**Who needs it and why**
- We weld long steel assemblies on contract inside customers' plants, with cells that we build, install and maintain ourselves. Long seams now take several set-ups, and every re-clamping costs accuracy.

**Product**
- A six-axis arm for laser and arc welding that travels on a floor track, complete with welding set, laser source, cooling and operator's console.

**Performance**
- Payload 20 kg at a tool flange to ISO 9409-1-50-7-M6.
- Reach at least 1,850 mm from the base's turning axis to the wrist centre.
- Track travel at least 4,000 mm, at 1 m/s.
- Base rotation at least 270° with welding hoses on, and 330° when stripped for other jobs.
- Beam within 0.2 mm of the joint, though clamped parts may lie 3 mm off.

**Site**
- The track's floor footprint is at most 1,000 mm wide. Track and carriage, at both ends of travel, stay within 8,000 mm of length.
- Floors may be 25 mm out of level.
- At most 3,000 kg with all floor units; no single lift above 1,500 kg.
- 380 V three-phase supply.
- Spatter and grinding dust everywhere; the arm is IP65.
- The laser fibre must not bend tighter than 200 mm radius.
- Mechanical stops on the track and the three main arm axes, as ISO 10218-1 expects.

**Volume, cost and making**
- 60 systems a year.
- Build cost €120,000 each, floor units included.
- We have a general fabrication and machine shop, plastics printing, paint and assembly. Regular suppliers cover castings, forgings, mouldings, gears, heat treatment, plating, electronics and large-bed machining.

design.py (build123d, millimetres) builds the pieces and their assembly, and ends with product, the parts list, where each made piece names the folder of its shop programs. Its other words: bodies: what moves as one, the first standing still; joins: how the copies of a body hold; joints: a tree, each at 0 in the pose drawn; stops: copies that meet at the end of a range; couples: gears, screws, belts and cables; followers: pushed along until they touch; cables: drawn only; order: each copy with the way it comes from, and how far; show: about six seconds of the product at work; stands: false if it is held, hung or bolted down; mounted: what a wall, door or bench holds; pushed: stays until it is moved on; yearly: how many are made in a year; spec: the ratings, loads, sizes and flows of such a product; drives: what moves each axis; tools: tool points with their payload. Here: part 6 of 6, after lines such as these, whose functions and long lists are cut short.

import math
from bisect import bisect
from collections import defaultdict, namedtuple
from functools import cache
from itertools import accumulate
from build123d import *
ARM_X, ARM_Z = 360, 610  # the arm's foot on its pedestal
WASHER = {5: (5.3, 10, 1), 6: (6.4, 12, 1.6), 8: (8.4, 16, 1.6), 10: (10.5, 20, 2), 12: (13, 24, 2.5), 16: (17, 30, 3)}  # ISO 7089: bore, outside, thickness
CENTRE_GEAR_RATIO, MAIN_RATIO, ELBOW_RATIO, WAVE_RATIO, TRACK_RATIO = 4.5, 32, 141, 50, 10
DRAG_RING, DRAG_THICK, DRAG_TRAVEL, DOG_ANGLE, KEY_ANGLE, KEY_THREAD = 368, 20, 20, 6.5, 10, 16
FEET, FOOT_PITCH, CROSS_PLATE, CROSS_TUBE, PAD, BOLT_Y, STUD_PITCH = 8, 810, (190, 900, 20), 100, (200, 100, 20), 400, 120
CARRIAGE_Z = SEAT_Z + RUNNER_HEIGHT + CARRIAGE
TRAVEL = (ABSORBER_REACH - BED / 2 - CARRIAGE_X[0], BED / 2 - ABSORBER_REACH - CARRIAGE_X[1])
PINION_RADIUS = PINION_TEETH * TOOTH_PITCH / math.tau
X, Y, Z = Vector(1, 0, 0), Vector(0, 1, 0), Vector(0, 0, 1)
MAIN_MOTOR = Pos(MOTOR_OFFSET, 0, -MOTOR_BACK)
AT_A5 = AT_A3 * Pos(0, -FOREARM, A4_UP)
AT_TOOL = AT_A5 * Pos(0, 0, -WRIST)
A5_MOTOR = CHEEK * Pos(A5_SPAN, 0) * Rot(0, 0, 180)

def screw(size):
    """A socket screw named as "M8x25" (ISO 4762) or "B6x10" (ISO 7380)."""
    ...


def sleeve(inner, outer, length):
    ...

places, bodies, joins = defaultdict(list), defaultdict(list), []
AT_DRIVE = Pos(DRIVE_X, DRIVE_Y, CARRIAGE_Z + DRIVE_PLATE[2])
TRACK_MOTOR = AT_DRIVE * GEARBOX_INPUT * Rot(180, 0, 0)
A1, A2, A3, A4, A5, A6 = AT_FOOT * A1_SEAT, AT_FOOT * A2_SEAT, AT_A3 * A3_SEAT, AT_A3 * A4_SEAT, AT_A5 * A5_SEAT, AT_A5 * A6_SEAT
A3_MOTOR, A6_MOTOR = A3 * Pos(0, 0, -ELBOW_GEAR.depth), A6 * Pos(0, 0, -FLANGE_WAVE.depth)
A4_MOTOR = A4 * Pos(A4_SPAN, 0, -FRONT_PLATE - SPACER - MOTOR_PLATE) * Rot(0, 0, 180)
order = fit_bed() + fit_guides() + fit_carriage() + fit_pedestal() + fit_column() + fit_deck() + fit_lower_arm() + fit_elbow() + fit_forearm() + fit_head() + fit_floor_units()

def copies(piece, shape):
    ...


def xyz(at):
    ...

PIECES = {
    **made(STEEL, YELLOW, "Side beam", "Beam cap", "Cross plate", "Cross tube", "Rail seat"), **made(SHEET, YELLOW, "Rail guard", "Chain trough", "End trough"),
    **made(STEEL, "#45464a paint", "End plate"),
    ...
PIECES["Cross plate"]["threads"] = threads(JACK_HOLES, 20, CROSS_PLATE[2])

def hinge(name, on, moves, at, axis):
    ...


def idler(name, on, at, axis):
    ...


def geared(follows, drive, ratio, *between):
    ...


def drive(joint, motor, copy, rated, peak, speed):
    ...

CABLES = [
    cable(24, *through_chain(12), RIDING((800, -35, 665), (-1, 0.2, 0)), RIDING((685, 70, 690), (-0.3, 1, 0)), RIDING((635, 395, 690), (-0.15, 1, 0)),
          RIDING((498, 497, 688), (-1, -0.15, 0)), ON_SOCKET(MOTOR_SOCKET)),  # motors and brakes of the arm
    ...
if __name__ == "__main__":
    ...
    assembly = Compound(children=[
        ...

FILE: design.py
        *copies("Screw M5x55", screw("M5x55")),  # Screw M5x55
        *copies("Screw M6x25", screw("M6x25")),  # Screw M6x25
        *copies("Screw M4x25", screw("M4x25")),  # Screw M4x25
        *copies("Screw M5x30", screw("M5x30")),  # Screw M5x30
        *copies("Screw M5x14", screw("M5x14")),  # Screw M5x14
        *copies("Screw M4x14", screw("M4x14")),  # Screw M4x14
        *copies("Screw M4x16", screw("M4x16")),  # Screw M4x16
        *copies("Screw M4x20", screw("M4x20")),  # Screw M4x20
        *copies("Screw B4x14", screw("B4x14")),  # Screw B4x14
        *copies("Washer M8", sleeve(*WASHER[8])),  # Washer M8
        *copies("Screw M6x70", screw("M6x70")),  # Screw M6x70
        *copies("Screw M6x50", screw("M6x50")),  # Screw M6x50
        *copies("Screw M6x35", screw("M6x35")),  # Screw M6x35
    ])

product = {
    "name": "Six-axis laser welding arm on a linear track",
    "yearly": 60,
    "pieces": PIECES,
    "bodies": dict(bodies),
    "joins": joins,
    "joints": [
        {"name": "track", "type": "slide", "on": "bed", "moves": "carriage", "at": [ARM_X, 0, CARRIAGE_Z], "axis": [1, 0, 0], "range": list(TRAVEL)},
        # The ranges are the bare arm's. With the head and its hoses on, the controller keeps A1 within 150, A4 and A5 within 120 and A6 within 180 degrees.
        hinge("A1", "carriage", "column", A1, -Z), hinge("A2", "column", "lower arm", A2, X), hinge("A3", "lower arm", "elbow", A3, X),
        hinge("A4", "elbow", "forearm", A4, Y), hinge("A5", "forearm", "wrist", A5, X), hinge("A6", "wrist", "flange", A6, Z),
        {**idler("drag ring", "carriage", A1, -Z), "range": [-DRAG_TRAVEL, DRAG_TRAVEL]},
        idler("track pinion", "carriage", AT_DRIVE, Z), idler("track rotor", "carriage", TRACK_MOTOR, Z),
        idler("A1 centre gear", "column", A1, -Z), idler("A1 rotor", "column", A1 * MAIN_MOTOR, -Z), idler("A2 centre gear", "column", A2, X), idler("A2 rotor", "column", A2 * MAIN_MOTOR, X),
        idler("A3 rotor", "elbow", A3_MOTOR, X), idler("A4 input", "elbow", A4, Y), idler("A4 rotor", "elbow", A4_MOTOR, Y),
        idler("A5 input", "forearm", A5, X), idler("A5 rotor", "forearm", AT_A5 * A5_MOTOR, X), idler("A6 rotor", "wrist", A6_MOTOR, Z),
    ],
    "stops": [*({"joint": "track", "at": end, "between": [f"Absorber plunger-{k}", f"End plate-{k}"]} for k, end in enumerate(TRAVEL, 1)),
              *({"joint": "drag ring", "at": end, "between": ["Drag ring-1", "Stop key-1"]} for end in (-DRAG_TRAVEL, DRAG_TRAVEL))],
    "followers": [{"joint": "drag ring", "between": ["Drag ring-1", "Stop dog-1"], "pushed": True}],
    "couples": [
        geared("track pinion", "track", math.degrees(1 / PINION_RADIUS), "Pinion-1", "Rack-3"), geared("track rotor", "track pinion", TRACK_RATIO, "Gearbox sun-1", "Gearbox output-1"),
        geared("A1 centre gear", "A1", -MAIN_RATIO, "Centre gear-1", "Main reducer carrier-1"), geared("A1 rotor", "A1 centre gear", -CENTRE_GEAR_RATIO, "Main input gear-1", "Centre gear-1"),
        geared("A2 centre gear", "A2", MAIN_RATIO, "Centre gear-2", "Main reducer carrier-2"), geared("A2 rotor", "A2 centre gear", -CENTRE_GEAR_RATIO, "Main input gear-2", "Centre gear-2"),
        geared("A3 rotor", "A3", -ELBOW_RATIO, "Elbow input gear-1", "Elbow reducer carrier-1"),
        geared("A4 input", "A4", -WAVE_RATIO, "Root wave generator-1", "Root wave output-1"),
        {"follows": "A4 rotor", "drive": "A4 input", "between": ["Small pulley-1", "Big pulley-1"], "belt": "A4 belt-1"},
        geared("A5 input", "A5", -WAVE_RATIO, "Hollow wave generator-1", "Hollow wave output-1"),
        {"follows": "A5 rotor", "drive": "A5 input", "between": ["Small pulley-2", "Big pulley-2"], "belt": "A5 belt-1"},
        geared("A6 rotor", "A6", -WAVE_RATIO, "Flange wave generator-1", "Flange wave output-1"),
    ],
    # Rated: the motor's torque x ratio x 0.85 (cycloidal), 0.8 (belt and strain wave) or 0.95 (track), or the reducer's rating where that is less.
    # Peak: what the reducer bears in starting and stopping, and the motor gives at three times its current.
    # The track's drive is held to its rated push and to 1 m/s, which the absorbers can stop.
    "drives": [drive("track", "Large", 1, 3950, 3950, 1000), drive("A1", "Large", 2, 1940, 4900, 200), drive("A2", "Large", 3, 1940, 4900, 175), drive("A3", "Elbow", 1, 860, 2500, 190),
               drive("A4", "Belt", 1, 127, 380, 430), drive("A5", "Belt", 2, 127, 281, 430), drive("A6", "Small", 1, 39, 98, 630)],
    # The welding head as drawn takes up 16 kg of this payload, and its hoses 2.
    "tools": [{"on": "Tool flange-1", "at": xyz(AT_TOOL), "payload_kg": 20}],
    "cables": CABLES,
    "order": order,
    "stands": False,
    # The floor bears the pads and holds the anchor rods; the three cabinets only stand on it, on their feet and castors
    "mounted": [*(f"Foot pad-{k + 1}" for k in range(2 * FEET)), *(f"Anchor stud-{k + 1}" for k in range(4 * FEET)), "Console body-1", "Laser cabinet-1", "Chiller-1"],
    "show": [{"move": {"A1": 35, "A2": 20, "A3": -15, "A5": -5, "A6": 35}, "seconds": 1.2}, {"move": {"A1": 0, "A2": 32, "A3": -8, "A4": 0, "A5": -24, "A6": 0}, "seconds": 1.2},
             {"move": {"track": -1100}, "seconds": 2.4, "steady": True}, {"move": {"A1": -40, "A2": 5, "A3": -20, "A4": 45, "A5": -135, "A6": -60}, "seconds": 1.3},
             {"move": {"track": 0, "A1": 0, "A2": 0, "A3": 0, "A4": 0, "A5": 0, "A6": 0}, "seconds": 1.3}],
    # Mass: an estimate. Arm 295 kg, bed 1,320, carriage with its units 390, head and feeder 25, floor units 680. IP 65 is the arm's; the track is open.
    "spec": {"grams": 2710000, "volts": 380, "ip": 65, "mates": [["Tool flange-1", "PCD 50"]]},
}
